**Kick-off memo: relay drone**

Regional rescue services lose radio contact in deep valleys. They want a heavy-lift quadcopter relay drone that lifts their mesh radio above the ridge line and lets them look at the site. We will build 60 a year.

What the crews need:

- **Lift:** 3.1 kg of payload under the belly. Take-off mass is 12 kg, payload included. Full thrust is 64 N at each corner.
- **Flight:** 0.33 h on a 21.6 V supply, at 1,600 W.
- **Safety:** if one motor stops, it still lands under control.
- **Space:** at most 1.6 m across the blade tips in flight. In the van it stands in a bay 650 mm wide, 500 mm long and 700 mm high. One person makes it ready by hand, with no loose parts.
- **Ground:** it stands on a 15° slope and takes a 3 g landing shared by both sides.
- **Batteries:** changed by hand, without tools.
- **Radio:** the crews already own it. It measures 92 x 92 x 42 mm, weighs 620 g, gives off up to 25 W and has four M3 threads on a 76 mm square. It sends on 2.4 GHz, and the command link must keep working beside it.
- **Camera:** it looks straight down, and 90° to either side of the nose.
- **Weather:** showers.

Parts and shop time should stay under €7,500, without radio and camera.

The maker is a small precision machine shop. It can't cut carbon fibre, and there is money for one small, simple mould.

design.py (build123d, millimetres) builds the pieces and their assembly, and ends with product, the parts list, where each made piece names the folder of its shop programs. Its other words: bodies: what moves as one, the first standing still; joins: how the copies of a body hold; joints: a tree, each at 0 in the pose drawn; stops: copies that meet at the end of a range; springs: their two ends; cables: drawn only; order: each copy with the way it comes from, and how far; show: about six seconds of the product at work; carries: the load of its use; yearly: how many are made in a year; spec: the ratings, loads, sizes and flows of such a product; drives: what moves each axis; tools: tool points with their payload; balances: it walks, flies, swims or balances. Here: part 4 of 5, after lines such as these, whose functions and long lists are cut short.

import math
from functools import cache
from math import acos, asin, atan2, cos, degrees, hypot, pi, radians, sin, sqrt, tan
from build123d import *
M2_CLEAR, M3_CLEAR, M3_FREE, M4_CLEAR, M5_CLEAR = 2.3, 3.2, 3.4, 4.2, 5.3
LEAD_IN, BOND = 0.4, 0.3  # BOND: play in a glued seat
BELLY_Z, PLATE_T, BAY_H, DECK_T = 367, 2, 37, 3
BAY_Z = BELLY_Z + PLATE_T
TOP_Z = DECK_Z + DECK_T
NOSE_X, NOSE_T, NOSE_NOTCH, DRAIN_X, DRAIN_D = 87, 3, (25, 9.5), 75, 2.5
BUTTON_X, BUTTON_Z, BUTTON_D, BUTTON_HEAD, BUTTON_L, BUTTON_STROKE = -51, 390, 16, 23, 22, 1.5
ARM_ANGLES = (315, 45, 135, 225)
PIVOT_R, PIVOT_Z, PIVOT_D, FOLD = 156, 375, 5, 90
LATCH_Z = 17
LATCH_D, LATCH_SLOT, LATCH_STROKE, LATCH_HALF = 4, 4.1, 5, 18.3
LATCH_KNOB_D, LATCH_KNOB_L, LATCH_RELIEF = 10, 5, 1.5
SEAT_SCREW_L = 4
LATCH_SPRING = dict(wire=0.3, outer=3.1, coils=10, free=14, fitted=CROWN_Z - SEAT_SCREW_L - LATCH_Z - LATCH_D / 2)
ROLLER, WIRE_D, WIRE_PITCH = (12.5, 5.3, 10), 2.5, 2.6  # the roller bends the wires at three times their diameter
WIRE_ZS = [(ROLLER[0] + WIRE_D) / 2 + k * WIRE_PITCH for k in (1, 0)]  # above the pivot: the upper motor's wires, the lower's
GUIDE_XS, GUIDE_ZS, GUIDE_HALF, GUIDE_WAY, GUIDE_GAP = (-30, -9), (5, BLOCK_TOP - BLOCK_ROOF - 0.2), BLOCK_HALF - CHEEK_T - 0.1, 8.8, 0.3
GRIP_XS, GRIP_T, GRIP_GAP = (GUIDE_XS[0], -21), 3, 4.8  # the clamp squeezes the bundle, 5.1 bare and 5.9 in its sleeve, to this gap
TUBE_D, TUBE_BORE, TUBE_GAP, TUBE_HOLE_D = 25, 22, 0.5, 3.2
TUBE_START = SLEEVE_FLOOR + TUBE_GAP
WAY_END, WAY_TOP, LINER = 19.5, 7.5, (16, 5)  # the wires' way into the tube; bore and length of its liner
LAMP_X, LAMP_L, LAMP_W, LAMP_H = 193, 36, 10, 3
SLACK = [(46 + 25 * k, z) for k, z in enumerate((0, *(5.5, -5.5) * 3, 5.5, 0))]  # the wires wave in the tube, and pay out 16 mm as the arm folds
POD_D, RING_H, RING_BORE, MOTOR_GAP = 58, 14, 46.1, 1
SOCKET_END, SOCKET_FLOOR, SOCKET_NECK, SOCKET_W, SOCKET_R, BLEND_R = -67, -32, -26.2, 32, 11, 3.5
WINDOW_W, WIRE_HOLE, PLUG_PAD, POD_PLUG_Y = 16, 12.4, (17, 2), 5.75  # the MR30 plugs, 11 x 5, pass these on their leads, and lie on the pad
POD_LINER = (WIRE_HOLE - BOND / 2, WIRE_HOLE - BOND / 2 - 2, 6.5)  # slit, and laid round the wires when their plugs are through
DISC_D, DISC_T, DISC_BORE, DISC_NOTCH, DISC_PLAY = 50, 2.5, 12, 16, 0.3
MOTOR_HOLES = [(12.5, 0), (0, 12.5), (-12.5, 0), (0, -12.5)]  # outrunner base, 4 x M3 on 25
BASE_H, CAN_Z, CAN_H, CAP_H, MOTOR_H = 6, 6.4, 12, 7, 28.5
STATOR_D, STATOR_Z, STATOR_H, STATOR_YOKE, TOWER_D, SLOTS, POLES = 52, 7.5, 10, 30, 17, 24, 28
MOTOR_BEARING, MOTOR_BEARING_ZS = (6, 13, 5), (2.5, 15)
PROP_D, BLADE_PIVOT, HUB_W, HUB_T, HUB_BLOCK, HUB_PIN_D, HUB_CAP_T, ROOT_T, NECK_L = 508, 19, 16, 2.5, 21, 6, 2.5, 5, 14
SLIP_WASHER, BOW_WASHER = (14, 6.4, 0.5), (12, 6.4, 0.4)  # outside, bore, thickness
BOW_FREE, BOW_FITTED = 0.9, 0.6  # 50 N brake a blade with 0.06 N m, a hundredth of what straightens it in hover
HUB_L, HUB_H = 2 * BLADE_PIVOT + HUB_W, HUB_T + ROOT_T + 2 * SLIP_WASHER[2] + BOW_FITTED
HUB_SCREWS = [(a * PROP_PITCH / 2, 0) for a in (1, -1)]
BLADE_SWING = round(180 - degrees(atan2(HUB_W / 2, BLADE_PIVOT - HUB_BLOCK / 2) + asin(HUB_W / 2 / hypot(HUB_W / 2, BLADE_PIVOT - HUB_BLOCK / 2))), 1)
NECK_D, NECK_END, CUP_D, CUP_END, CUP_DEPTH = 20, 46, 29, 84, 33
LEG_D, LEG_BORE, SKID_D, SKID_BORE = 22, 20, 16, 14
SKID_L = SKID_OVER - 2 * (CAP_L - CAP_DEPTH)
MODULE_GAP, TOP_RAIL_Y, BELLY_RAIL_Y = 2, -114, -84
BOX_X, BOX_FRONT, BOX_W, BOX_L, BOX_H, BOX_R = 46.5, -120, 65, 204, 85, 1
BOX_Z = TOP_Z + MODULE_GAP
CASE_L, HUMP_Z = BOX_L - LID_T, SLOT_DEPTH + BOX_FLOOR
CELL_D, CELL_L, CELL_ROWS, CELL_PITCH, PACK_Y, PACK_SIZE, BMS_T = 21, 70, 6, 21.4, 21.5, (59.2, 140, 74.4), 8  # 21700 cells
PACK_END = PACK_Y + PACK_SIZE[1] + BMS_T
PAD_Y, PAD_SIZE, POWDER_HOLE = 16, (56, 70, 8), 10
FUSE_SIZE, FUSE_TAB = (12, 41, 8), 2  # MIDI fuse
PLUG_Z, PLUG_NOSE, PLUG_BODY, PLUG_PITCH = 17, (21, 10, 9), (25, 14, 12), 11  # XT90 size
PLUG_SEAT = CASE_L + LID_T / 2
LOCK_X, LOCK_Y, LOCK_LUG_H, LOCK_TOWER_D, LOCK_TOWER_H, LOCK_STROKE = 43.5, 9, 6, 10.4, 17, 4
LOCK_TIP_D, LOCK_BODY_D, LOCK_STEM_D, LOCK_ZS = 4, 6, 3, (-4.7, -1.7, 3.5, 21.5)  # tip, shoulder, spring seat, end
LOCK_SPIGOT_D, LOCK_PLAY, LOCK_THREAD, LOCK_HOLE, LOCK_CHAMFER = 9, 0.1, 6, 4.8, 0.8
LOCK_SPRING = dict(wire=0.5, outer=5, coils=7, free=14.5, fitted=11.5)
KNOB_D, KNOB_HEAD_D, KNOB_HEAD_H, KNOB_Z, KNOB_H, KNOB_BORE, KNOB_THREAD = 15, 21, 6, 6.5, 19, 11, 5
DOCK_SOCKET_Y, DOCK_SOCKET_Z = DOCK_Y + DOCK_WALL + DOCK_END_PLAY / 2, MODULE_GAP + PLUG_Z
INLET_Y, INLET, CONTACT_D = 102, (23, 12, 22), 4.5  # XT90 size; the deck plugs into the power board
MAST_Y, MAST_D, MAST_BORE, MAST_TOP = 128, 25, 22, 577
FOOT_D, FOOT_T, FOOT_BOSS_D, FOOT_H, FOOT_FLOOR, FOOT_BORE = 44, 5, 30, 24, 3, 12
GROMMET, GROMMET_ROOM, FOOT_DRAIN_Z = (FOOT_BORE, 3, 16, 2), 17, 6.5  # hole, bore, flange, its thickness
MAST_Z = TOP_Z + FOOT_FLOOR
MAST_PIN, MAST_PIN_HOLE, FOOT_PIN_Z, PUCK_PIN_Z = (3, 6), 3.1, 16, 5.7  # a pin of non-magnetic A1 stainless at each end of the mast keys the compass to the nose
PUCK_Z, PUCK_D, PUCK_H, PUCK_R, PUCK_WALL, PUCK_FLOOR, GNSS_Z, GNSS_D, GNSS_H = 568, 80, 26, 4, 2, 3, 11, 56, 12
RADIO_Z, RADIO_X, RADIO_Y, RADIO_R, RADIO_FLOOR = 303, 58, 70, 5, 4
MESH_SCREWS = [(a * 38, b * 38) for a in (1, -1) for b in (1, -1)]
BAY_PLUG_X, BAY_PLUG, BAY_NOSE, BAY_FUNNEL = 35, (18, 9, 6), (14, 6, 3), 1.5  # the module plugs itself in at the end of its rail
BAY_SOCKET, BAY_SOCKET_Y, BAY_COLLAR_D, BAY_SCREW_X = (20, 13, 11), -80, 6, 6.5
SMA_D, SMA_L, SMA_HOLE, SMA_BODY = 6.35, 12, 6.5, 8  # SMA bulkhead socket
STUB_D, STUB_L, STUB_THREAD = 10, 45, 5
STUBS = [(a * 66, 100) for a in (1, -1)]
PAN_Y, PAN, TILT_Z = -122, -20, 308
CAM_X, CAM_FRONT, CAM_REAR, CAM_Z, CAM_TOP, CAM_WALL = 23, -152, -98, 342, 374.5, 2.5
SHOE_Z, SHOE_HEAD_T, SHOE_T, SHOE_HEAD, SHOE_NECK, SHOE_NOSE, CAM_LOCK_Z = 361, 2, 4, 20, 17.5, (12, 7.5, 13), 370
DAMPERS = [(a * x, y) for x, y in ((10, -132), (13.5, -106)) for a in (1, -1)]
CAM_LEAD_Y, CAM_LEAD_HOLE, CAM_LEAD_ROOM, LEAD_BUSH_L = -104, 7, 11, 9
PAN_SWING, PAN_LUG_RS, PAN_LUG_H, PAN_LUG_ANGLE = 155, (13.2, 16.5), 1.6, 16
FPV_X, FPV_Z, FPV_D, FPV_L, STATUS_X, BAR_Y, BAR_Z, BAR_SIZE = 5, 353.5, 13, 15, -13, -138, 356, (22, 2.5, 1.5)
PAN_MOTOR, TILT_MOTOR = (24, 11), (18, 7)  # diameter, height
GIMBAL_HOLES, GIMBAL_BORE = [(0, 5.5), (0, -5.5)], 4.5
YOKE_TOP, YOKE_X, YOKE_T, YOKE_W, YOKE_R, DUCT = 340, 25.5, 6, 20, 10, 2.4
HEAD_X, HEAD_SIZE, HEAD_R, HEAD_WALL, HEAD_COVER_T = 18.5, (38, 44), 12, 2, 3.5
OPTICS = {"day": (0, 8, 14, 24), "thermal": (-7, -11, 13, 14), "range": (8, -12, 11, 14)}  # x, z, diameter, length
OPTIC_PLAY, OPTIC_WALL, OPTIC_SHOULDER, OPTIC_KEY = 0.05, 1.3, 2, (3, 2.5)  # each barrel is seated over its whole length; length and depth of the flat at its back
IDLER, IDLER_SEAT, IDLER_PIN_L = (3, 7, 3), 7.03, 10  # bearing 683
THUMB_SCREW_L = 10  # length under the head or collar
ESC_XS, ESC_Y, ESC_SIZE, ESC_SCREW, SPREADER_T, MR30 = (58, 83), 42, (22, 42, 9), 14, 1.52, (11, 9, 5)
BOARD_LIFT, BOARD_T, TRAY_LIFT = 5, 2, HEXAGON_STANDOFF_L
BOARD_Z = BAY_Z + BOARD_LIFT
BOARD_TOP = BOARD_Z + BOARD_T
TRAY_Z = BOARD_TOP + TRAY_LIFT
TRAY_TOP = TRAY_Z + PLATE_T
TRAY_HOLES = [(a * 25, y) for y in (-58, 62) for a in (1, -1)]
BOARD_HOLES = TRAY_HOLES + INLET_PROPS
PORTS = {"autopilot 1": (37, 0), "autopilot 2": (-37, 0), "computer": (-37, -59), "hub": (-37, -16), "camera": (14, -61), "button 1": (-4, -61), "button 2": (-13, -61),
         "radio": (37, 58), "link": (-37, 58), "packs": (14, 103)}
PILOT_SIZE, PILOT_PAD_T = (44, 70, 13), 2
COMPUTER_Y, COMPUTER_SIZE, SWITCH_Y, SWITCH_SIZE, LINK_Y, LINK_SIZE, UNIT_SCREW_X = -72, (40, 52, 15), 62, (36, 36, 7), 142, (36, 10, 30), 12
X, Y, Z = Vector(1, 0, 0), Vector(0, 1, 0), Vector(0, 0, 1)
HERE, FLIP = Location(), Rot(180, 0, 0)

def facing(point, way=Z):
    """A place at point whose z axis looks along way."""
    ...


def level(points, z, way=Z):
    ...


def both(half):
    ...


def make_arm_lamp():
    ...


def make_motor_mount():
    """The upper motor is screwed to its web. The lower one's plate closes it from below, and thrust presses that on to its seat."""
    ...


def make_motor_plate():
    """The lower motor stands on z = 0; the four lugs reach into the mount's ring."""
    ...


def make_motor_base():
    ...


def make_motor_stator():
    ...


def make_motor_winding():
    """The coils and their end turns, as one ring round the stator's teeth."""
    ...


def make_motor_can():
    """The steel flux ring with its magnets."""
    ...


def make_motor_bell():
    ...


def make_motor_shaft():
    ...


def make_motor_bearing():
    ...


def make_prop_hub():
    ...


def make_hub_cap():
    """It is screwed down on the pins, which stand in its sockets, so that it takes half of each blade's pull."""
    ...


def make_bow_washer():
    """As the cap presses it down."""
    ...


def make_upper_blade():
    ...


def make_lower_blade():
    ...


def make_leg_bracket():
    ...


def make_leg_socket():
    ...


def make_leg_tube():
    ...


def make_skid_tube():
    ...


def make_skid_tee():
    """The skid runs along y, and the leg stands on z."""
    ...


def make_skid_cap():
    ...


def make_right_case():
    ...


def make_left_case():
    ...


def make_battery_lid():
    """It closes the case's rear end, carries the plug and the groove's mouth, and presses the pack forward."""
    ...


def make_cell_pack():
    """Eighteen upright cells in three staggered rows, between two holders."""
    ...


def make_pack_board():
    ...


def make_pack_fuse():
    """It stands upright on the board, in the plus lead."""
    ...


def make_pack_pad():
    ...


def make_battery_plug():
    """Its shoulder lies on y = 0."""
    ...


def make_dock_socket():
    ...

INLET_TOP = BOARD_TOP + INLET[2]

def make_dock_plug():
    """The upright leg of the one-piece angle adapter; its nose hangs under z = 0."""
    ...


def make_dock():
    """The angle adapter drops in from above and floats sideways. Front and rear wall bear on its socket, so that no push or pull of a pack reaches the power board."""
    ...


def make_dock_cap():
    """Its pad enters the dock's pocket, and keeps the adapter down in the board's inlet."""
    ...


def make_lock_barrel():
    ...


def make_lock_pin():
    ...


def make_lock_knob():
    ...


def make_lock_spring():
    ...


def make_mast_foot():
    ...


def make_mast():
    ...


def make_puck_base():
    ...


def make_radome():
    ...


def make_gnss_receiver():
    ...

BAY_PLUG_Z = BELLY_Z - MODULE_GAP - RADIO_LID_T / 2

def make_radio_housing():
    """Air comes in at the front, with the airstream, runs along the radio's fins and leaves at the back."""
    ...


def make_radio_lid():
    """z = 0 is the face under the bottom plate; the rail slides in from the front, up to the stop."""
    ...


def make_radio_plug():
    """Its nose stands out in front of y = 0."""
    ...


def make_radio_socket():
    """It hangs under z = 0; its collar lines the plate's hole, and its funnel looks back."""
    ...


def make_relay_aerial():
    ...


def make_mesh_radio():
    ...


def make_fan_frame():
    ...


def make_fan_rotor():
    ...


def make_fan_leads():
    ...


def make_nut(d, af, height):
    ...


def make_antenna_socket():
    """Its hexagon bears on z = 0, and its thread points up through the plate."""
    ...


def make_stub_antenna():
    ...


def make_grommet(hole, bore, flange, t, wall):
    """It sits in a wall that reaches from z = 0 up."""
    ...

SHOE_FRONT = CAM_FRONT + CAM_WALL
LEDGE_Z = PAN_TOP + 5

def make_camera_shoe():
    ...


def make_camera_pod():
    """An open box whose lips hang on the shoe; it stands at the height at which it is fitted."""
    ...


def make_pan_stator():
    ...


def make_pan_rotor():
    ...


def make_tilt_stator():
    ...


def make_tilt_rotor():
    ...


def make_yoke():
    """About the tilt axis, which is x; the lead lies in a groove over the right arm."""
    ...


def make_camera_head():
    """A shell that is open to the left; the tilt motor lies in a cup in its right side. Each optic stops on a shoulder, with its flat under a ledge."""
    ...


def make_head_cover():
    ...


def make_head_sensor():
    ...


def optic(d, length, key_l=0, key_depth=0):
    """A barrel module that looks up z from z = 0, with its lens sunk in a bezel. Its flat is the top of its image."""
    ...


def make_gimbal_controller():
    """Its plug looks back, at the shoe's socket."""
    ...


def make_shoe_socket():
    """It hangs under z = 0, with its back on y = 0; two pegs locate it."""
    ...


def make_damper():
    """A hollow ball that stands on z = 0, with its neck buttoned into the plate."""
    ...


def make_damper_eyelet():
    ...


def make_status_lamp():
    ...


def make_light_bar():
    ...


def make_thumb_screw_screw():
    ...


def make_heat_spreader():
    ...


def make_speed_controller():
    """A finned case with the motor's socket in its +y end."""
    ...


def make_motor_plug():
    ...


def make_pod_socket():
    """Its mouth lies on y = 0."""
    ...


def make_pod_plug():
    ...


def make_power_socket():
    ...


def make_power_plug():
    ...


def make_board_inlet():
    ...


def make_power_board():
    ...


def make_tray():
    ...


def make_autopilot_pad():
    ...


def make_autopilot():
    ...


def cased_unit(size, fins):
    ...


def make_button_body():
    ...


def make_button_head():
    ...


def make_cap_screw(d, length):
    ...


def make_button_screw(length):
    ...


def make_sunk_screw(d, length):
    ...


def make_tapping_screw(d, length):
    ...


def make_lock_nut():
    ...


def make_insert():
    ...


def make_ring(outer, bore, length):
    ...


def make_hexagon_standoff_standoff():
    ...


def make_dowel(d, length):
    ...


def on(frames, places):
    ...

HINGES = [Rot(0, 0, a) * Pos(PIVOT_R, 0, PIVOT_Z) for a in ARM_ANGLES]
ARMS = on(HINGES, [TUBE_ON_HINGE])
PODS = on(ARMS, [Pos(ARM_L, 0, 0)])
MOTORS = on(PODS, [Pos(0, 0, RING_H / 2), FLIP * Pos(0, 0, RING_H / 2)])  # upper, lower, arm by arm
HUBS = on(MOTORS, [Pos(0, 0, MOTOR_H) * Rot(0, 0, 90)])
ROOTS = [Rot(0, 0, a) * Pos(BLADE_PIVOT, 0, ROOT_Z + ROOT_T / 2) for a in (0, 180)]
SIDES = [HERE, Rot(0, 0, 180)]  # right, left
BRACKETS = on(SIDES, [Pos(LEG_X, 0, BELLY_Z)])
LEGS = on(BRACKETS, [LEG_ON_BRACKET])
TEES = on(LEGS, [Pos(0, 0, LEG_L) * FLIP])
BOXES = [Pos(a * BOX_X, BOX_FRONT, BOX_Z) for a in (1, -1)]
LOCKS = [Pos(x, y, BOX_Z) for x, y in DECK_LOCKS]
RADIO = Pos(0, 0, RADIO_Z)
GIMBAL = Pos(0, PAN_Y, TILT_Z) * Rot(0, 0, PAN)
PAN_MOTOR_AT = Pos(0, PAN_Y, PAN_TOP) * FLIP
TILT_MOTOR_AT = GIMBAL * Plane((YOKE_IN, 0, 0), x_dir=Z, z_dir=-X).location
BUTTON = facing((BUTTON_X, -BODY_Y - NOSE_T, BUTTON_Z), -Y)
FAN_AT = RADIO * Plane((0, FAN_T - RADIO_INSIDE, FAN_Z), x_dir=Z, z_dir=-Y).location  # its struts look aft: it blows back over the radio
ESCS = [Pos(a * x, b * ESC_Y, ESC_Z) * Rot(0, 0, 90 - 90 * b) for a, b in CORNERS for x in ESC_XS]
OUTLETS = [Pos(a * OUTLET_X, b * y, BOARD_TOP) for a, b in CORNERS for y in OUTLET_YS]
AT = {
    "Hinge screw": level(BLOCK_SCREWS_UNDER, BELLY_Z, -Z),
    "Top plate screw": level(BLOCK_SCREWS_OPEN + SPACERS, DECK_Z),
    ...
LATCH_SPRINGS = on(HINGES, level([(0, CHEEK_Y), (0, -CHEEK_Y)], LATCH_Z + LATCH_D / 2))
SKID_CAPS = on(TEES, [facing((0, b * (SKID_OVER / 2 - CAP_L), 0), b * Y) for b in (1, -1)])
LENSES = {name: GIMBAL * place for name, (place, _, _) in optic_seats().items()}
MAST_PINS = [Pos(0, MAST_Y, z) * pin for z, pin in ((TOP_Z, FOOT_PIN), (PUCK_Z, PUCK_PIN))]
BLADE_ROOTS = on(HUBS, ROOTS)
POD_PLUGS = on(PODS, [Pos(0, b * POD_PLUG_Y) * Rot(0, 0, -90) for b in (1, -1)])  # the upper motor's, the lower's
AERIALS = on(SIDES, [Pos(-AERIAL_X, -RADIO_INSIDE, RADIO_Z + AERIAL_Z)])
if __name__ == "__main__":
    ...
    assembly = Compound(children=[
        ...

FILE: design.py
        *[p * Pos(LAMP_X, 0, 0) * make_arm_lamp() for p in ARMS],  # Arm lamp
        *[p * make_motor_mount() for p in PODS],  # Motor mount
        *[p * facing((SOCKET_FLOOR, 0, 0), X) * make_ring(*POD_LINER) for p in PODS],  # Pod liner
        *[p * make_motor_plate() for p in MOTORS[1::2]],  # Motor plate
        *[p * make_pod_socket() for p in POD_PLUGS],  # Pod socket
        *[p * make_pod_plug() for p in POD_PLUGS],  # Pod plug
        *[p * make_motor_base() for p in MOTORS],  # Motor base
        *[p * make_motor_stator() for p in MOTORS],  # Motor stator
        *[p * make_motor_winding() for p in MOTORS],  # Motor winding
        *[p * Pos(0, 0, z) * make_motor_bearing() for p in MOTORS for z in MOTOR_BEARING_ZS],  # Motor bearing
        *[p * make_motor_can() for p in MOTORS],  # Motor magnet ring
        *[p * make_motor_bell() for p in MOTORS],  # Motor bell
        *[p * make_motor_shaft() for p in MOTORS],  # Motor shaft
        *[p * make_prop_hub() for p in HUBS],  # Propeller hub
        *[p * Pos(0, 0, HUB_H) * make_hub_cap() for p in HUBS],  # Hub cap
        *[p * make_upper_blade() for p in on(HUBS[::2], ROOTS)],  # Upper blade
        *[p * FLIP * make_lower_blade() for p in on(HUBS[1::2], ROOTS)],  # Lower blade
        *[p * Pos(0, 0, z) * make_ring(*SLIP_WASHER) for p in BLADE_ROOTS for z in (-ROOT_T / 2 - SLIP_WASHER[2], ROOT_T / 2)],  # Slip washer
        *[p * Pos(0, 0, ROOT_T / 2 + SLIP_WASHER[2]) * make_bow_washer() for p in BLADE_ROOTS],  # Spring washer
        *[p * make_leg_bracket() for p in BRACKETS],  # Leg bracket
        *[p * make_leg_socket() for p in LEGS],  # Leg socket
        *[p * Pos(0, 0, CUP_END - CUP_DEPTH) * make_leg_tube() for p in LEGS],  # Leg tube
        *[p * make_skid_tee() for p in TEES],  # Skid tee
        *[p * facing((0, -SKID_L / 2, 0), Y) * make_skid_tube() for p in TEES],  # Skid tube
        *[p * make_skid_cap() for p in SKID_CAPS],  # Skid cap
        BOXES[0] * make_right_case(),  # Right battery case-1
        BOXES[1] * make_left_case(),  # Left battery case-1
        *[p * make_battery_lid() for p in BOXES],  # Battery lid
        *[p * Pos(0, PACK_Y, HUMP_Z) * make_cell_pack() for p in BOXES],  # Cell pack
        *[p * Pos(0, PACK_Y + PACK_SIZE[1], HUMP_Z) * make_pack_board() for p in BOXES],  # Pack protection board
        *[p * Pos(-PLUG_PITCH / 2, PACK_END, PLUG_Z + (FUSE_SIZE[1] - FUSE_SIZE[0]) / 2) * make_pack_fuse() for p in BOXES],  # Pack fuse
        *[p * Plane((0, PAD_Y, HUMP_Z + PACK_SIZE[2] / 2), x_dir=X, z_dir=Y).location * make_pack_pad() for p in BOXES],  # Pack pad
        *[p * Pos(0, PLUG_SEAT, PLUG_Z) * make_battery_plug() for p in BOXES],  # Battery plug
        *[p * make_lock_barrel() for p in LOCKS],  # Lock barrel
        *[p * make_lock_pin() for p in LOCKS],  # Lock pin
        *[p * Pos(0, 0, KNOB_Z) * make_lock_knob() for p in LOCKS],  # Lock knob
        *[p * Pos(0, 0, LOCK_ZS[2]) * make_lock_spring() for p in LOCKS],  # Lock spring
        *[Pos(a * BOX_X, 0, TOP_Z) * make_dock() for a in (1, -1)],  # Dock
        *[Pos(a * BOX_X, 0, TOP_Z) * make_dock_cap() for a in (1, -1)],  # Dock cap
        *[Pos(a * BOX_X, DOCK_SOCKET_Y, BOX_Z + PLUG_Z) * make_dock_socket() for a in (1, -1)],  # Dock socket
        *[Pos(a * BOX_X, INLET_Y, INLET_TOP) * make_dock_plug() for a in (1, -1)],  # Dock plug
        Pos(0, MAST_Y, TOP_Z) * make_mast_foot(),  # Mast foot-1
        Pos(0, MAST_Y, MAST_Z) * make_mast(),  # Mast-1
        *[p * FLIP * make_dowel(*MAST_PIN) for p in MAST_PINS],  # Mast pin
        Pos(0, MAST_Y, PUCK_Z) * make_puck_base(),  # Puck base-1
        Pos(0, MAST_Y, PUCK_Z) * make_radome(),  # Radome-1
        Pos(0, MAST_Y, PUCK_Z + GNSS_Z) * make_gnss_receiver(),  # GNSS receiver-1
        RADIO * make_radio_housing(),  # Radio housing-1
        Pos(0, 0, BELLY_Z - MODULE_GAP) * make_radio_lid(),  # Radio lid-1
        RADIO * Pos(0, 0, RADIO_FLOOR) * make_mesh_radio(),  # Mesh radio-1
        FAN_AT * make_fan_frame(),  # Fan frame-1
        FAN_AT * make_fan_rotor(),  # Fan rotor-1
        FAN_AT * make_fan_leads(),  # Fan leads-1
        *[p * make_relay_aerial() for p in AERIALS],  # Relay aerial
        Pos(BAY_PLUG_X, -RADIO_Y, BAY_PLUG_Z) * make_radio_plug(),  # Radio plug-1
        Pos(BAY_PLUG_X, BAY_SOCKET_Y, BELLY_Z) * make_radio_socket(),  # Radio socket-1
        *[p * make_antenna_socket() for p in level(STUBS, BAY_Z, -Z)],  # Antenna socket
        *[p * make_nut(SMA_D, 8, 2) for p in AT["Antenna nut"]],  # Antenna nut
        *[p * make_stub_antenna() for p in level(STUBS, BAY_Z - SMA_L + STUB_THREAD, -Z)],  # Stub antenna
        Pos(0, MAST_Y, TOP_Z) * make_grommet(*GROMMET, FOOT_FLOOR),  # Grommet-1
        *[Pos(x, y, BAY_Z) * make_damper() for x, y in DAMPERS],  # Damper
        *[Pos(x, y, SHOE_Z + SHOE_T) * make_damper_eyelet() for x, y in DAMPERS],  # Damper eyelet
        Pos(0, 0, SHOE_Z) * make_camera_shoe(),  # Camera shoe-1
        Pos(0, CAM_LEAD_Y, SHOE_Z) * make_ring(CAM_LEAD_HOLE - BOND / 2, CAM_LEAD_HOLE - 2, LEAD_BUSH_L),  # Lead bush-1
        Pos(0, CAM_REAR, SHOE_Z) * make_shoe_socket(),  # Shoe socket-1
        HERE * make_camera_pod(),  # Camera pod-1
        facing((0, CAM_FRONT, CAM_LOCK_Z), -Y) * make_thumb_screw_screw(),  # Thumb screw-1
        facing((FPV_X, CAM_FRONT - 1.5, FPV_Z), -Y) * optic(FPV_D, FPV_L),  # Pilot camera-1
        facing((STATUS_X, SHOE_FRONT, FPV_Z), -Y) * make_status_lamp(),  # Status lamp-1
        Plane((-CAM_X, BAR_Y, BAR_Z), x_dir=Y, z_dir=-X).location * make_light_bar(),  # Light bar-1
        Pos(0, PAN_Y, LEDGE_Z) * make_gimbal_controller(),  # Gimbal controller-1
        PAN_MOTOR_AT * Rot(0, 0, 90) * make_pan_stator(),  # Pan stator-1
        PAN_MOTOR_AT * Rot(0, 0, -PAN) * make_pan_rotor(),  # Pan rotor-1
        GIMBAL * make_yoke(),  # Yoke-1
        TILT_MOTOR_AT * make_tilt_stator(),  # Tilt stator-1
        TILT_MOTOR_AT * make_tilt_rotor(),  # Tilt rotor-1
        GIMBAL * make_camera_head(),  # Camera head-1
        GIMBAL * make_head_cover(),  # Head cover-1
        GIMBAL * make_head_sensor(),  # Head sensor-1
        GIMBAL * facing((-HEAD_X, 0, 0), X) * make_ring(IDLER[1], 4.6, IDLER[2]),  # Tilt bearing outer ring-1
        GIMBAL * facing((-HEAD_X, 0, 0), X) * make_ring(4.3, IDLER[0], IDLER[2]),  # Tilt bearing inner ring-1
        GIMBAL * facing((-YOKE_X, 0, 0), X) * make_dowel(IDLER[0], IDLER_PIN_L),  # Tilt pin-1
        LENSES["day"] * optic(*OPTICS["day"][2:], *OPTIC_KEY),  # Day camera-1
        LENSES["thermal"] * optic(*OPTICS["thermal"][2:], *OPTIC_KEY),  # Thermal camera-1
        LENSES["range"] * optic(*OPTICS["range"][2:], *OPTIC_KEY),  # Rangefinder-1
        *[p * Pos(0, 0, BAY_Z) * make_heat_spreader() for p in SIDES],  # Heat spreader
        *[p * make_speed_controller() for p in ESCS],  # Speed controller
        *[p * Pos(0, ESC_SIZE[1] / 2, ESC_SIZE[2] / 2) * make_motor_plug() for p in ESCS],  # Motor plug
        Pos(0, 0, BOARD_Z) * make_power_board(),  # Power board-1
        *[Pos(a * BOX_X, INLET_Y, BOARD_TOP) * make_board_inlet() for a in (1, -1)],  # Board inlet
        *[p * make_power_socket() for p in OUTLETS],  # Power socket
        *[p * make_power_plug() for p in OUTLETS],  # Power plug
        *[Pos(x, y, BAY_Z) * make_ring(6, M3_CLEAR, BOARD_LIFT) for x, y in BOARD_HOLES],  # Board spacer
        *[Pos(x, y, BOARD_TOP) * make_hexagon_standoff_standoff() for x, y in TRAY_HOLES],  # Tray standoff
        Pos(0, 0, TRAY_Z) * make_tray(),  # Tray-1
        Pos(0, 0, TRAY_TOP) * make_autopilot_pad(),  # Autopilot pad-1
        Pos(0, 0, TRAY_TOP + PILOT_PAD_T) * make_autopilot(),  # Autopilot-1
        Pos(0, COMPUTER_Y, TRAY_TOP) * cased_unit(COMPUTER_SIZE, 9),  # Mission computer-1
        Pos(0, SWITCH_Y, TRAY_TOP) * cased_unit(SWITCH_SIZE, 0),  # Network hub-1
        Pos(0, LINK_Y, BAY_Z) * cased_unit(LINK_SIZE, 0),  # Link radio-1
        BUTTON * make_button_body(),  # Arming button body-1
        BUTTON * make_button_head(),  # Arming button head-1
        BUTTON * Pos(0, 0, -NOSE_T - 3) * make_nut(BUTTON_D, 19, 3),  # Button nut-1
        *[p * make_button_screw(8) for p in AT["Hinge screw"]],  # Hinge screw
        *[p * make_cap_screw(3, 8) for p in AT["Top plate screw"]],  # Top plate screw
        *[p * make_button_screw(10) for p in AT["Deck screw"]],  # Deck screw
        *[p * make_sunk_screw(3, 10) for p in AT["Sunk deck screw"]],  # Sunk deck screw
        *[p * make_button_screw(6) for p in AT["Wall screw"]],  # Wall screw
        *[p * make_insert() for p in AT["Tail insert"]],  # Tail insert
        *[p * make_insert() for p in AT["Nose insert"]],  # Nose insert
        *[p * make_cap_screw(3, 12) for p in AT["Bracket screw"]],  # Bracket screw
        *[p * make_cap_screw(5, 16) for p in AT["Post screw"]],  # Post screw
        *[p * make_cap_screw(4, 25) for p in AT["Leg screw"]],  # Leg screw
        *[p * make_button_screw(8) for p in AT["Rail screw"]],  # Rail screw
        *[p * make_tapping_screw(2.9, 9.5) for p in AT["Dock screw"]],  # Dock screw
        *[p * make_tapping_screw(2.9, 9.5) for p in AT["Dock cap screw"]],  # Dock cap screw
        *[p * make_button_screw(8) for p in AT["Mast screw"]],  # Mast screw
        *[p * make_tapping_screw(2.9, 9.5) for p in AT["Radome screw"]],  # Radome screw
        *[p * make_button_screw(8) for p in AT["Controller screw"]],  # Controller screw
        *[p * make_button_screw(14) for p in AT["Board screw"]],  # Board screw
        *[p * make_lock_nut() for p in AT["Board nut"]],  # Board nut
        *[p * make_button_screw(6) for p in AT["Tray screw"]],  # Tray screw
        *[p * make_cap_screw(4, SEAT_SCREW_L) for p in AT["Spring screw"]],  # Spring screw
        *[p * make_tapping_screw(2.9, 13) for p in AT["Guide screw"]],  # Guide screw
        *[p * make_tapping_screw(2.9, 9.5) for p in AT["Wire clamp screw"]],  # Wire clamp screw
        *[p * make_cap_screw(3, 14) for p in AT["Sleeve screw"]],  # Sleeve screw
        *[p * make_button_screw(6) for p in AT["Tube screw"]],  # Tube screw
        *[p * make_cap_screw(3, 14) for p in AT["Mount screw"]],  # Mount screw
        *[p * make_button_screw(6) for p in AT["Mount pin screw"]],  # Mount pin screw
        *[p * make_sunk_screw(3, 16) for p in AT["Pod screw"]],  # Pod screw
        *[p * make_sunk_screw(3, 12) for p in AT["Ring screw"]],  # Ring screw
        *[p * make_button_screw(6) for p in AT["Motor screw"]],  # Motor screw
        *[p * make_button_screw(18) for p in AT["Hub screw"]],  # Hub screw
        *[p * make_button_screw(8) for p in AT["Blade screw"]],  # Blade screw
        *[p * make_sunk_screw(3, 8) for p in AT["Lid screw"]],  # Lid screw
        *[p * make_insert() for p in AT["Lid insert"]],  # Lid insert
        *[p * make_button_screw(10) for p in AT["Radio screw"]],  # Radio screw
        *[p * make_button_screw(20) for p in AT["Fan screw"]],  # Fan screw
        *[p * make_lock_nut() for p in AT["Fan nut"]],  # Fan nut
        *[p * make_cap_screw(3, 10) for p in AT["Radio lid screw"]],  # Radio lid screw
        *[p * make_cap_screw(3, 10) for p in AT["Radio lock screw"]],  # Radio lock screw
        *[p * make_insert() for p in AT["Radio insert"]],  # Radio insert
        *[p * make_button_screw(6) for p in AT["Socket screw"]],  # Socket screw
        *[p * make_button_screw(18) for p in AT["Damper screw"]],  # Damper screw
        *[p * make_tapping_screw(2.2, 6.5) for p in AT["Gimbal board screw"]],  # Gimbal board screw
        *[p * make_cap_screw(2, 6) for p in AT["Pan screw"]],  # Pan screw
        *[p * make_cap_screw(2, 6) for p in AT["Yoke screw"]],  # Yoke screw
        *[p * make_cap_screw(2, 5) for p in AT["Tilt screw"]],  # Tilt screw
        *[p * make_tapping_screw(2.2, 6.5) for p in AT["Cover screw"]],  # Cover screw
    ])


# ---------------------------------------------------------------- product


def point(place, xyz=(0, 0, 0)):
    return [round(v, 3) for v in (place * Pos(*xyz)).position]


def way(place, direction=Z):
    return [round(v, 6) for v in (place * Pos(*Vector(direction).normalized())).position - place.position]


def share(name, each, k=0):
    """The copies of a piece that belong to the k-th arm, motor or side."""
    return [f"{name}-{each * k + i + 1}" for i in range(each)]


def shares(k, **counts):
    return [copy for name, each in counts.items() for copy in share(name.replace("_", " "), each, k)]


def made(name, material, finish):
    return {name: {"folder": name.lower().replace(" ", "_"), "material": material, "finish": finish}}


def bought(what, material, finish, grams, threads=(), **more):
    return {"bought": what, "material": material, "finish": finish, "grams": grams, **({"threads": list(threads)} if threads else {}), **more}


def thread(d, pitch, start, end, male=False):
    return {"male": male, "d": d, "pitch": pitch, "from": list(start), "to": list(end)}


def tapped_m3(points, z0, z1):
    return [thread(3, 0.5, (x, y, z0), (x, y, z1)) for x, y in points]


def tapped_m2(z0, z1):
    return [thread(2, 0.4, (x, y, z0), (x, y, z1)) for x, y in GIMBAL_HOLES]


LAMINATE = "phenolic laminate"
HARD_STAINLESS = "stainless steel 420"  # the pivot pins are turned from bar that is sold tempered to 800 MPa
AL, AL_STRONG, STAINLESS, SPRING_WIRE = "aluminium 6061-T6", "aluminium 7075-T6", "stainless steel 303", "stainless steel 304"
WEAVE, NYLON, BLACK, RED, BRIGHT = "#17181b plastic", "#34363c plastic", "#18191c anodised", "#d8231c anodised", "aluminium"
MOTOR = "brushless outrunner motor 5210, 320 KV, 22 V, 30 A peak"
PACK = "lithium-ion pack 6S3P 21700, 21.6 V, 15 Ah, 120 A peak, with protection board, 10 kohm thermistor and 100 A fuse"
PAN_UNIT, TILT_UNIT = (f"brushless gimbal motor {size}, hollow shaft, with magnetic encoder, 12 V" for size in ("2204", "1503"))
BUTTON_UNIT, FAN_UNIT = "panel push button 16 mm, two poles, latching, mushroom head, 3 A", "axial fan 40 x 40 x 10, 12 V, 11 m3/h"
SMALL_PLUG, LARGE_PLUG, CONTACTS = "15 A, 30 A peak", "90 A, 120 A peak", "PA6 and gold-plated brass"
DOCK_UNIT = f"one-piece angle adapter, keyed XT90 socket to plug, with two signal pins, anti-spark, {LARGE_PLUG}"
DAMPER_UNIT = "hollow silicone damping ball 12 x 9, 0.5 N/mm, with its eyelet for M3"
CARBON, TWILL = "carbon fibre", "#1d1e22 plastic"
UNIT_THREADS = tapped_m3([(x, 0) for x in both(UNIT_SCREW_X)], 0, 5.5)
# Every thread into metal is set with medium thread-locker, and the thumb screw has a nylon patch
STANDARD = {
    "ISO7380 M3x6": ["Wall screw", "Tray screw", "Tube screw", "Mount pin screw", "Motor screw", "Socket screw"],
    "ISO7380 M3x8": ["Hinge screw", "Rail screw", "Mast screw", "Blade screw", "Controller screw"],
    "ISO7380 M3x10": ["Deck screw", "Radio screw"],
    "ISO7380 M3x14": ["Board screw"],
    "ISO7380 M3x18": ["Hub screw", "Damper screw"],
    "ISO7380 M3x20": ["Fan screw"],
    "ISO4762 M2x5": ["Tilt screw"],
    "ISO4762 M2x6": ["Pan screw", "Yoke screw"],
    "ISO4762 M3x8": ["Top plate screw"],
    "ISO4762 M3x10": ["Radio lid screw", "Radio lock screw"],
    "ISO4762 M3x12": ["Bracket screw"],
    "ISO4762 M3x14": ["Sleeve screw", "Mount screw"],
    "ISO4762 M4x4": ["Spring screw"],
    "ISO4762 M4x25": ["Leg screw"],
    "ISO4762 M5x16": ["Post screw"],
    "ISO10642 M3x8": ["Lid screw"],
    "ISO10642 M3x10": ["Sunk deck screw"],
    "ISO10642 M3x12": ["Ring screw"],
    "ISO10642 M3x16": ["Pod screw"],
    "TAPPING 2.2x6.5": ["Cover screw", "Gimbal board screw"],
    "TAPPING 2.9x9.5": ["Dock screw", "Dock cap screw", "Radome screw", "Wire clamp screw"],
    "TAPPING 2.9x13": ["Guide screw"],
    "ISO10511 M3": ["Board nut", "Fan nut"],
    "INSERT M3x4": ["Nose insert", "Tail insert", "Lid insert", "Radio insert"],
    "DIN6799 4": ["Pivot clip"],
    "ISO2338 3x6": ["Mast pin"],
    "ISO2338 3x10": ["Tilt pin"],
    "BEARING 683": ["Tilt bearing outer ring", "Tilt bearing inner ring"],
}
BLACK_SCREWS = ("Lid screw", "Fan screw", "Pod screw", "Ring screw", "Yoke screw")
MADE = [
    (LAMINATE, WEAVE, ["Deck", "Tray"]),
    (AL_STRONG, BLACK, ["Bottom plate", "Top plate", "Hinge block", "Arm sleeve", "Leg bracket"]),
    (AL_STRONG, "#c9ccd0 anodised", ["Motor plate", "Propeller hub", "Hub cap"]),
    (AL_STRONG, RED, ["Spacer", "Leg post"]),
    (AL, BLACK, ["Motor mount", "Rail", "Camera shoe", "Mast foot", "Mast", "Lock barrel", "Head cover"]),
    (AL_STRONG, "#303237 anodised", ["Leg socket"]),
    (AL, RED, ["Latch knob", "Lock knob"]),
    ("aluminium 5052-H32", BRIGHT, ["Heat spreader"]),
    (HARD_STAINLESS, "stainless steel", ["Pivot pin", "Latch bar"]),
    (STAINLESS, "stainless steel", ["Lock pin"]),
    (SPRING_WIRE, "stainless steel", ["Latch spring", "Lock spring"]),
    ("phosphor bronze", "bronze", ["Pivot bush"]),
    ("PA12", NYLON, ["Nose panel", "Tail wall", "Side wall", "Wire guide", "Wire clamp", "Skid tee", "Right battery case", "Left battery case", "Battery lid", "Dock", "Dock cap", "Puck base", "Radome", "Radio housing", "Radio lid"]),
    ("PA12", "#1b1c1f plastic", ["Camera pod", "Yoke", "Camera head"]),
    ("rubber EPDM", "#d0362a rubber", ["Skid cap"]),
    ("foam", "black foam", ["Pack pad", "Autopilot pad"]),
    ("FR4", "green", ["Power board"]),
]
PIECES = {
    **{name: entry for material, finish, names in MADE for piece in names for name, entry in made(piece, material, finish).items()},
    **{name: {"bought": what, **({"finish": "black stainless steel" if name in BLACK_SCREWS else "stainless steel"} if what[:3] in ("ISO", "TAP", "DIN") else {})} for what, names in STANDARD.items() for name in names},
    "Arm tube": bought(f"roll-wrapped twill carbon tube {TUBE_D} x {TUBE_BORE}, sold cut to length and drilled", CARBON, TWILL, 42),
    "Leg tube": bought(f"roll-wrapped twill carbon tube {LEG_D} x {LEG_BORE}, sold cut to length", CARBON, TWILL, 33),
    "Skid tube": bought(f"roll-wrapped twill carbon tube {SKID_D} x {SKID_BORE}, sold cut to length", CARBON, TWILL, 31),
    "Tube liner": bought("edge bushing for a 22 mm bore", "nylon", "black plastic", 0.9),
    "Pod liner": bought("silicone sleeve 12 x 10, cut to length and slit", "silicone", "black rubber", 0.3),
    "Wire roller": bought("round spacer M5 x 10, bore 5.3, outside 12.5, nylon", "nylon", "black plastic", 1.1),
    "Friction washer": bought("polyurethane washer 8.4 x 12 x 1.5, 90 Shore A", "polyurethane rubber", "black rubber", 0.1),
    "Slip washer": bought("PTFE washer 6.4 x 14 x 0.5", "PTFE", "white plastic", 0.13),
    "Spring washer": bought(f"bowed spring washer 6.4 x 12 x 0.4, {BOW_FREE} high when free", "stainless spring steel 301", "stainless steel", 0.25, flexible=True),
    "Motor base": bought(MOTOR, "aluminium", BRIGHT, 27, tapped_m3(MOTOR_HOLES, 0, 4.8)),
    "Motor stator": bought(MOTOR, "silicon steel", "dark grey paint", 62),
    "Motor winding": bought(MOTOR, "copper", "copper", 36),
    "Motor bearing": bought(MOTOR, "bearing steel", "steel", 2.7),
    "Motor magnet ring": bought(MOTOR, "steel and neodymium magnets", "#1a1b1e paint", 38),
    "Motor bell": bought(MOTOR, "aluminium", BRIGHT, 25, tapped_m3([(y, x) for x, y in HUB_SCREWS], MOTOR_H, 22)),
    "Motor shaft": bought(MOTOR, "stainless steel", "stainless steel", 6.5),
    "Upper blade": bought("folding propeller blade 20 x 6.5 inch, clockwise", "carbon fibre", "#2c2f35 plastic", 19),
    "Lower blade": bought("folding propeller blade 20 x 6.5 inch, anticlockwise", "carbon fibre", "#2c2f35 plastic", 19),
    "Arm lamp": bought("LED position lamp 12 V 0.5 W", "polycarbonate", "white plastic", 2),
    "Speed controller": bought("brushless speed controller 6S, 40 A, limited to 30 A, with lamp output", "aluminium", BLACK, 32, tapped_m3([(0, y) for y in both(ESC_SCREW)], 0, 5.5)),
    "Motor plug": bought(f"keyed three-pole plug MR30, {SMALL_PLUG}", CONTACTS, "yellow plastic", 2),
    "Pod socket": bought(f"keyed three-pole cable socket MR30, {SMALL_PLUG}", CONTACTS, "yellow plastic", 2),
    "Pod plug": bought(f"keyed three-pole cable plug MR30, {SMALL_PLUG}", CONTACTS, "yellow plastic", 2),
    "Power socket": bought(f"keyed board socket XT30, {SMALL_PLUG}", CONTACTS, "yellow plastic", 1),
    "Power plug": bought(f"keyed cable plug XT30, {SMALL_PLUG}", CONTACTS, "yellow plastic", 1),
    "Cell pack": bought(PACK, "lithium-ion cells", "#3b6fb5 plastic", 1420),
    "Pack protection board": bought(PACK, "FR4", "green plastic", 60),
    "Pack fuse": bought(PACK, "copper and PA6", "#3b6fb5 plastic", 6),
    "Battery plug": bought(f"keyed battery plug, XT90 size, with two signal pins, {LARGE_PLUG}", CONTACTS, "yellow plastic", 9),
    "Dock socket": bought(DOCK_UNIT, CONTACTS, "yellow plastic", 11),
    "Dock plug": bought(DOCK_UNIT, CONTACTS, "yellow plastic", 13),
    "Board inlet": bought(f"keyed board socket, XT90 size, with two signal pins and 4.5 mm tails, {LARGE_PLUG}", CONTACTS, "yellow plastic", 7),
    "Autopilot": bought("autopilot with three inertial units, barometers and two spare analogue inputs of 0 to 5 V, 5 V 2.5 W", "aluminium", "#d9731a anodised", 75),
    "Mission computer": bought("mission computer in a finned case, 12 V 6 W", "aluminium", BLACK, 70, UNIT_THREADS),
    "Network hub": bought("five-port Ethernet module, 12 V 1 W", "aluminium", BLACK, 20, UNIT_THREADS),
    "Link radio": bought("command link radio 868 MHz with band filters (50 dB down at 2.4 GHz), serial and Ethernet ports and two aerial leads, 7 to 28 V, 3 W", "aluminium", BLACK, 35, UNIT_THREADS),
    "GNSS receiver": bought("RTK satellite receiver with patch antenna, compass and a flat at its front, 5 V 0.7 W", "ceramic and FR4", "#c9b99a plastic", 55),
    "Mesh radio": bought("sealed mesh radio 2.4 GHz, 2 x 2 MIMO, with amplifier, band filters and heat sink, 9 to 28 V, 25 W", "aluminium", BLACK, 620, tapped_m3(MESH_SCREWS, 0, 7)),
    "Fan frame": bought(FAN_UNIT, "pbt, glass-filled", "#0c0c0d plastic", 9.9),

    "Fan rotor": bought(FAN_UNIT, "pbt, glass-filled, on a steel ring magnet", "#0c0c0d plastic", 6.8),
    "Fan leads": bought(FAN_UNIT, "copper wire in pvc", "red and black plastic", 0.17),
    "Stub antenna": bought("helical stub antenna 868 MHz, 0 dBi, SMA", "TPU and brass", "black plastic", 6, [thread(SMA_D, 0.706, (0, 0, 0), (0, 0, STUB_THREAD))]),
    "Antenna socket": bought("SMA bulkhead socket", "brass", "gold", 4, [thread(SMA_D, 0.706, (0, 0, 0), (0, 0, SMA_L), True)]),
    "Antenna nut": bought("panel nut 1/4-36", "brass", "gold", 0.4, [thread(SMA_D, 0.706, (0, 0, 0), (0, 0, 2))]),
    "Relay aerial": bought("self-adhesive dipole antenna 2.4 GHz, 2 dBi, with its coaxial lead", "FR4", "black plastic", 2),
    "Radio plug": bought("keyed blind-mate plug, 2 poles of 5 A and 8 signal poles", CONTACTS, "black plastic", 3),
    "Radio socket": bought("keyed blind-mate socket with funnel and floating insert, 2 poles of 5 A and 8 signal poles", CONTACTS, "black plastic", 5, tapped_m3([(x, 0) for x in both(BAY_SCREW_X)], 0, -5.5)),
    "Grommet": bought("sealing grommet for a 3 mm cable, hole 12, wall 3", "rubber", "black rubber", 1.2),
    "Damper": bought(DAMPER_UNIT, "silicone", "black rubber", 0.4),
    "Damper eyelet": bought(DAMPER_UNIT, "brass", "brass", 0.9),
    "Shoe socket": bought("keyed blind-mate socket with funnel and floating insert, 8 poles, 2 A", CONTACTS, "black plastic", 0.7),
    "Lead bush": bought("silicone sleeve 7 x 5, cut to length", "silicone", "black rubber", 0.1),
    "Thumb screw": bought("knurled thumb screw M3 x 10, low, head 12 x 2.5", "stainless steel 303", "dark grey paint", 2.6, [thread(3, 0.5, (0, 0, 0), (0, 0, -THUMB_SCREW_L), True)]),
    "Pilot camera": bought("pilot's camera module 13 mm, 5 V 0.5 W", "aluminium and glass", "chrome", 5),
    "Status lamp": bought("LED 3 mm blue, 20 mA", "epoxy", "#2f6fe0 plastic", 0.2),
    "Light bar": bought("LED light bar, green, 20 mA", "epoxy", "#3fd040 plastic", 0.3),
    "Gimbal controller": bought("two-axis gimbal controller board, 12 V 2 W", "FR4", "green plastic", 6),
    "Head sensor": bought("inertial sensor board for a gimbal, 3.3 V 20 mW", "FR4", "green plastic", 0.4),
    "Pan stator": bought(PAN_UNIT, "aluminium and copper", BLACK, 11, tapped_m2(0, PAN_MOTOR[1] / 2 - 0.1)),
    "Pan rotor": bought(PAN_UNIT, "aluminium and steel", BLACK, 9, tapped_m2(PAN_MOTOR[1], PAN_MOTOR[1] / 2)),
    "Tilt stator": bought(TILT_UNIT, "aluminium and copper", BLACK, 4.5, tapped_m2(0, TILT_MOTOR[1] / 2 - 0.1)),
    "Tilt rotor": bought(TILT_UNIT, "aluminium and steel", BLACK, 3.5, tapped_m2(TILT_MOTOR[1], TILT_MOTOR[1] / 2)),
    "Day camera": bought("day camera module 14 mm with locating flat, 5 V 0.8 W", "aluminium and glass", "chrome", 9),
    "Thermal camera": bought("thermal camera module 13 mm with locating flat, 5 V 0.5 W", "aluminium and germanium", "#55585f paint", 5),
    "Rangefinder": bought("laser rangefinder module 11 mm with locating flat, 5 V 0.2 W", "aluminium and glass", "#55585f paint", 3),
    "Board spacer": bought("round spacer M3 x 5, bore 3.2, outside 6, nylon", "nylon", "white plastic", 0.12),
    "Tray standoff": bought("hexagon standoff M3 x 12, female-female, 5.5 across flats, brass", "brass", "brass", 2.11, [thread(3, 0.5, (0, 0, z), (0, 0, TRAY_LIFT / 2)) for z in (0, TRAY_LIFT)]),
    "Arming button body": bought(BUTTON_UNIT, "aluminium", BLACK, 9, [thread(BUTTON_D, 1, (0, 0, 0), (0, 0, -12), True)]),
    "Arming button head": bought(BUTTON_UNIT, "aluminium", "#3448b0 anodised", 5),
    "Button nut": bought("panel nut M16x1", "brass", "nickel", 3, [thread(BUTTON_D, 1, (0, 0, 0), (0, 0, 3))]),
}
for piece, threads in {  # threads between two made pieces
    "Latch bar": [thread(3, 0.5, (0, 0, a * (LATCH_HALF + LATCH_KNOB_L)), (0, 0, a * (LATCH_HALF + LATCH_RELIEF)), True) for a in (1, -1)],
    "Latch knob": [thread(3, 0.5, (0, 0, 0), (0, 0, LATCH_KNOB_L))],
    "Lock pin": [thread(3, 0.5, (0, 0, LOCK_ZS[3]), (0, 0, LOCK_ZS[3] - LOCK_THREAD), True)],
    "Lock knob": [thread(3, 0.5, (0, 0, LOCK_TOWER_H - KNOB_Z), (0, 0, LOCK_TOWER_H - KNOB_Z + KNOB_THREAD))],
}.items():
    PIECES[piece]["threads"] = threads

FOUR, EIGHT = range(len(ARM_ANGLES)), range(len(MOTORS))
CASES = ["Right battery case-1", "Left battery case-1"]
ROTORS = [f"{('upper', 'lower')[m % 2]} rotor {m // 2 + 1}" for m in EIGHT]


def blade_copy(m, b):
    return f"{('Upper', 'Lower')[m % 2]} blade-{m - m % 2 + b + 1}"


def blade_name(m, b):
    return f"blade {2 * m + b + 1}"


def motor_still(m):
    return shares(m, Motor_base=1, Motor_stator=1, Motor_winding=1, Motor_bearing=2)


def motor_turning(m):
    return shares(m, Motor_magnet_ring=1, Motor_bell=1, Motor_shaft=1)


BODIES = {
    "frame": ["Bottom plate-1"],
    **{f"arm {k + 1}": shares(k, Arm_sleeve=1, Pivot_bush=2, Friction_washer=2, Arm_tube=1, Tube_liner=1, Arm_lamp=1, Motor_mount=1, Pod_liner=1, Motor_plate=1, Pod_socket=2, Pod_plug=2,
                              Sleeve_screw=2, Tube_screw=2, Mount_screw=2, Mount_pin_screw=1, Pod_screw=2, Ring_screw=2, Motor_screw=8)
       + motor_still(2 * k) + motor_still(2 * k + 1) for k in FOUR},
    **{f"latch {k + 1}": shares(k, Latch_bar=1, Latch_knob=2) for k in FOUR},
    **{ROTORS[m]: motor_turning(m) + shares(m, Propeller_hub=1, Hub_cap=1, Slip_washer=4, Spring_washer=2, Hub_screw=2, Blade_screw=2) for m in EIGHT},
    **{blade_name(m, b): [blade_copy(m, b)] for m in EIGHT for b in (0, 1)},
    **{f"battery {k + 1}": [CASES[k]] + shares(k, Battery_lid=1, Cell_pack=1, Pack_protection_board=1, Pack_fuse=1, Pack_pad=1, Battery_plug=1, Lid_screw=4, Lid_insert=4, Lock_barrel=1, Lock_spring=1) for k in (0, 1)},
    **{f"lock {k + 1}": shares(k, Lock_pin=1, Lock_knob=1) for k in (0, 1)},
    "yoke": ["Yoke-1", "Pan rotor-1", "Tilt stator-1", "Tilt pin-1", "Tilt bearing inner ring-1", *share("Yoke screw", 4)],
    "camera": ["Camera head-1", "Head cover-1", "Head sensor-1", "Tilt rotor-1", "Tilt bearing outer ring-1", "Day camera-1", "Thermal camera-1", "Rangefinder-1", *shares(0, Tilt_screw=2, Cover_screw=2)],
    "button": ["Arming button head-1"],
    "fan": ["Fan rotor-1"],
}

# The autopilot's pad is self-adhesive on both faces, the pods' sockets are stuck down with tape that peels off, and the tilt bearing is only a light push fit on its pin
# The three optics are held on their shoulders while the glue sets; what is left of their offsets is then measured on one target and stored in the gimbal controller
JOINS = [
    *([f"{piece}-{i + 1}", f"Arm sleeve-{i // 2 + 1}", how] for i in EIGHT for piece, how in (("Pivot bush", "press"), ("Friction washer", "glue"))),
    *([f"Arm tube-{k + 1}", f"{holder}-{k + 1}", "clamp"] for k in FOUR for holder in ("Arm sleeve", "Motor mount")),
    *([f"{piece}-{k + 1}", f"Arm tube-{k + 1}", "glue"] for k in FOUR for piece in ("Arm lamp", "Tube liner")),
    *([f"Pod liner-{k + 1}", f"Motor mount-{k + 1}", "glue"] for k in FOUR),
    *([f"Pod socket-{m + 1}", f"Motor mount-{m // 2 + 1}", "glue"] for m in EIGHT),
    *([f"{a}-{k}", f"{b}-{k}", "glue"] for k in (1, 2) for a, b in (("Leg tube", "Leg socket"), ("Leg tube", "Skid tee"), ("Skid tube", "Skid tee"), ("Battery plug", "Battery lid"))),
    *([f"{piece}-{k}", other, how] for k in (1, 2) for piece, other, how in (("Dock plug", f"Board inlet-{k}", "press"), ("Board inlet", "Power board-1", "solder"))),
    *([f"Skid cap-{i + 1}", f"Skid tube-{i // 2 + 1}", "press"] for i in FOUR),
    *([f"Nose insert-{i + 1}", "Nose panel-1", "press"] for i in FOUR),
    *([f"Radio insert-{i + 1}", "Radio housing-1", "press"] for i in FOUR),
    *([copy, "Radio housing-1", "glue"] for copy in share("Relay aerial", 2)),
    *([f"Tail insert-{i + 1}", "Tail wall-1", "press"] for i in EIGHT),
    *([f"Lid insert-{i + 1}", f"Battery lid-{i // 4 + 1}", "press"] for i in EIGHT),
    *([f"{piece}-{k + 1}", CASES[k], "glue"] for k in (0, 1) for piece in ("Pack pad", "Lock barrel")),
    *([f"{a}-{m + 1}", f"{b}-{m + 1}", "press"] for m in EIGHT for a, b in (("Motor plug", "Speed controller"), ("Pod plug", "Pod socket"), ("Power plug", "Power socket"))),
    *([f"Power socket-{m + 1}", "Power board-1", "solder"] for m in EIGHT),
    *([copy, "Bottom plate-1", "snap"] for copy in share("Damper", 4)), ["Grommet-1", "Mast foot-1", "snap"],
    *([f"{a}-1", f"{b}-1", "glue"] for a, b in (
        ("Lead bush", "Camera shoe"), ("Mast", "Mast foot"), ("Mast", "Puck base"), ("GNSS receiver", "Puck base"), ("Autopilot pad", "Tray"), ("Autopilot", "Autopilot pad"), ("Pilot camera", "Camera pod"), ("Status lamp", "Camera pod"),
        ("Light bar", "Camera pod"), ("Shoe socket", "Camera shoe"), ("Day camera", "Camera head"), ("Thermal camera", "Camera head"), ("Rangefinder", "Camera head"),
        ("Head sensor", "Camera head"), ("Radio plug", "Radio lid"))),
    ["Mast pin-1", "Mast foot-1", "glue"], ["Mast pin-2", "Puck base-1", "glue"],
    ["Tilt pin-1", "Yoke-1", "glue"], ["Tilt bearing outer ring-1", "Head cover-1", "glue"], ["Tilt bearing inner ring-1", "Tilt pin-1", "press"],
]


def joint(name, kind, on_body, moves, place, axis, **more):
    return {"name": name, "type": kind, "on": on_body, "moves": moves, "at": point(place), "axis": way(place, axis), **more}


JOINTS = [
    *(joint(f"latch {k + 1}", "slide", "frame", f"latch {k + 1}", HINGES[k] * Pos(0, 0, LATCH_Z), Z, range=[0, LATCH_STROKE]) for k in FOUR),
    *(joint(f"fold {k + 1}", "hinge", "frame", f"arm {k + 1}", HINGES[k], Y, range=[0, FOLD], holds_by=shares(k, Latch_bar=1, Arm_sleeve=1),
            after={f"latch {k + 1}": LATCH_STROKE, **{blade_name(m, b): 90 - 180 * b for m in (2 * k, 2 * k + 1) for b in (0, 1)}}) for k in FOUR),
    *(joint(ROTORS[m], "hinge", f"arm {m // 2 + 1}", ROTORS[m], MOTORS[m], -Z) for m in EIGHT),
    *(joint(blade_name(m, b), "hinge", ROTORS[m], blade_name(m, b), HUBS[m] * ROOTS[b], Z, range=[-BLADE_SWING, BLADE_SWING], holds_by=[blade_copy(m, b), f"Slip washer-{4 * m + 2 * b + 2}"]) for m in EIGHT for b in (0, 1)),
    *(joint(f"battery {k + 1}", "slide", "frame", f"battery {k + 1}", BOXES[k], -Y, range=[0, BOX_L], comes_out=True, after={f"lock {k + 1}": LOCK_STROKE}, holds_by=[f"Lock pin-{k + 1}", "Deck-1"]) for k in (0, 1)),
    *(joint(f"lock {k + 1}", "slide", f"battery {k + 1}", f"lock {k + 1}", LOCKS[k], Z, range=[0, LOCK_STROKE]) for k in (0, 1)),
    joint("pan", "hinge", "frame", "yoke", GIMBAL, Z, range=[at - PAN for at in both(PAN_SWING)]),
    joint("tilt", "hinge", "yoke", "camera", GIMBAL, -X, range=[-90, 30]),
    joint("arming button", "slide", "frame", "button", BUTTON, -Z, range=[0, BUTTON_STROKE]),
    joint("fan", "hinge", "frame", "fan", FAN_AT, Z),  # its own motor turns it whenever the radio is on
]
STOPS = [
    *({"joint": f"latch {k + 1}", "at": at, "between": shares(k, Latch_bar=1, Hinge_block=1)} for k in FOUR for at in (0, LATCH_STROKE)),
    *({"joint": f"fold {k + 1}", "at": at, "between": [f"Arm sleeve-{k + 1}", other]} for k in FOUR for at, other in ((0, f"Hinge block-{k + 1}"), (FOLD, "Bottom plate-1"))),
    *({"joint": blade_name(m, b), "at": at, "between": [blade_copy(m, b), f"Propeller hub-{m + 1}"]} for m in EIGHT for b in (0, 1) for at in both(BLADE_SWING)),
    *({"joint": f"battery {k + 1}", "at": 0, "between": [CASES[k], f"Rail-{k + 1}"]} for k in (0, 1)),
    *({"joint": "pan", "at": at - PAN, "between": ["Yoke-1", "Camera pod-1"]} for at in both(PAN_SWING)),
    *({"joint": f"lock {k + 1}", "at": at, "between": [f"{piece}-{k + 1}", f"Lock barrel-{k + 1}"]} for k in (0, 1) for at, piece in ((0, "Lock knob"), (LOCK_STROKE, "Lock pin"))),
]
SPRINGS = [
    *({"copy": f"Latch spring-{i + 1}", "from": [f"latch {i // 2 + 1}", point(p)], "to": ["frame", point(p, (0, 0, LATCH_SPRING["fitted"]))]} for i, p in enumerate(LATCH_SPRINGS)),
    *({"copy": f"Lock spring-{k + 1}", "from": [f"lock {k + 1}", point(p, (0, 0, LOCK_ZS[2]))], "to": [f"battery {k + 1}", point(p, (0, 0, LOCK_ZS[2] + LOCK_SPRING["fitted"]))]} for k, p in enumerate(LOCKS)),
]
DRIVES = [
    *({"joint": ROTORS[m], "by": shares(m, Motor_stator=1, Motor_magnet_ring=1), "rated": 0.55, "peak": 0.9, "speed": 34800} for m in EIGHT),
    {"joint": "pan", "by": ["Pan stator-1", "Pan rotor-1"], "rated": 0.02, "peak": 0.03, "speed": 120},
    {"joint": "tilt", "by": ["Tilt stator-1", "Tilt rotor-1"], "rated": 0.008, "peak": 0.015, "speed": 120},
]


def lead(d, colour, *stations):
    """stations: (body, place, point in that place, direction in that place)"""
    return {"d": d, "finish": f"{colour} rubber", "through": [[body, point(place, xyz), way(place, direction)] for body, place, xyz, direction in stations]}


def inside(d, colour, *stations):
    return lead(d, colour, *(("frame", HERE, xyz, direction) for xyz, direction in stations))


def port(name):
    return (*PORTS[name], BOARD_TOP), Z


def phase_wires(m):
    """From the controller over the hinge's roller to the pod's socket, and from its plug to the winding."""
    arm, hinge, barrel, pod, up, z = f"arm {m // 2 + 1}", HINGES[m // 2], ARMS[m // 2], PODS[m // 2], 1 - 2 * (m % 2), WIRE_ZS[m % 2]
    layer, aside, notch = up * WIRE_PITCH / 2, up * POD_PLUG_Y, (DISC_NOTCH + RING_BORE / 2) / 2
    return [wire for y in (-WIRE_PITCH, 0, WIRE_PITCH) for wire in (
        lead(WIRE_D, "black", ("frame", ESCS[m], (-y, ESC_SIZE[1] / 2 + MR30[1] - 3, ESC_SIZE[2] / 2), Y), *(("frame", hinge, (x, y, z), X) for x in (GUIDE_XS[0] - 2, GRIP_XS[1], -1)), (arm, hinge, (1, y, z), X),
             (arm, barrel, (TUBE_START + LINER[1], y, layer - 3), (4, 0, 1)), *((arm, barrel, (x, y, wave + layer), X) for x, wave in SLACK), (arm, pod, (SOCKET_NECK - 1, y, layer), X), (arm, pod, (-MR30[1], y + aside, 0), X)),
        lead(WIRE_D, "black", (arm, pod, (MR30[1] - 3, y + aside, 0), X), (arm, pod, (13, y + aside / 2, 0), (4, -2 * up, up)), (arm, pod, (notch, y, up * (RING_H / 2 + 1)), Z * up), (arm, pod, (notch, y, up * (RING_H / 2 + STATOR_Z - 2.5)), Z * up)))]
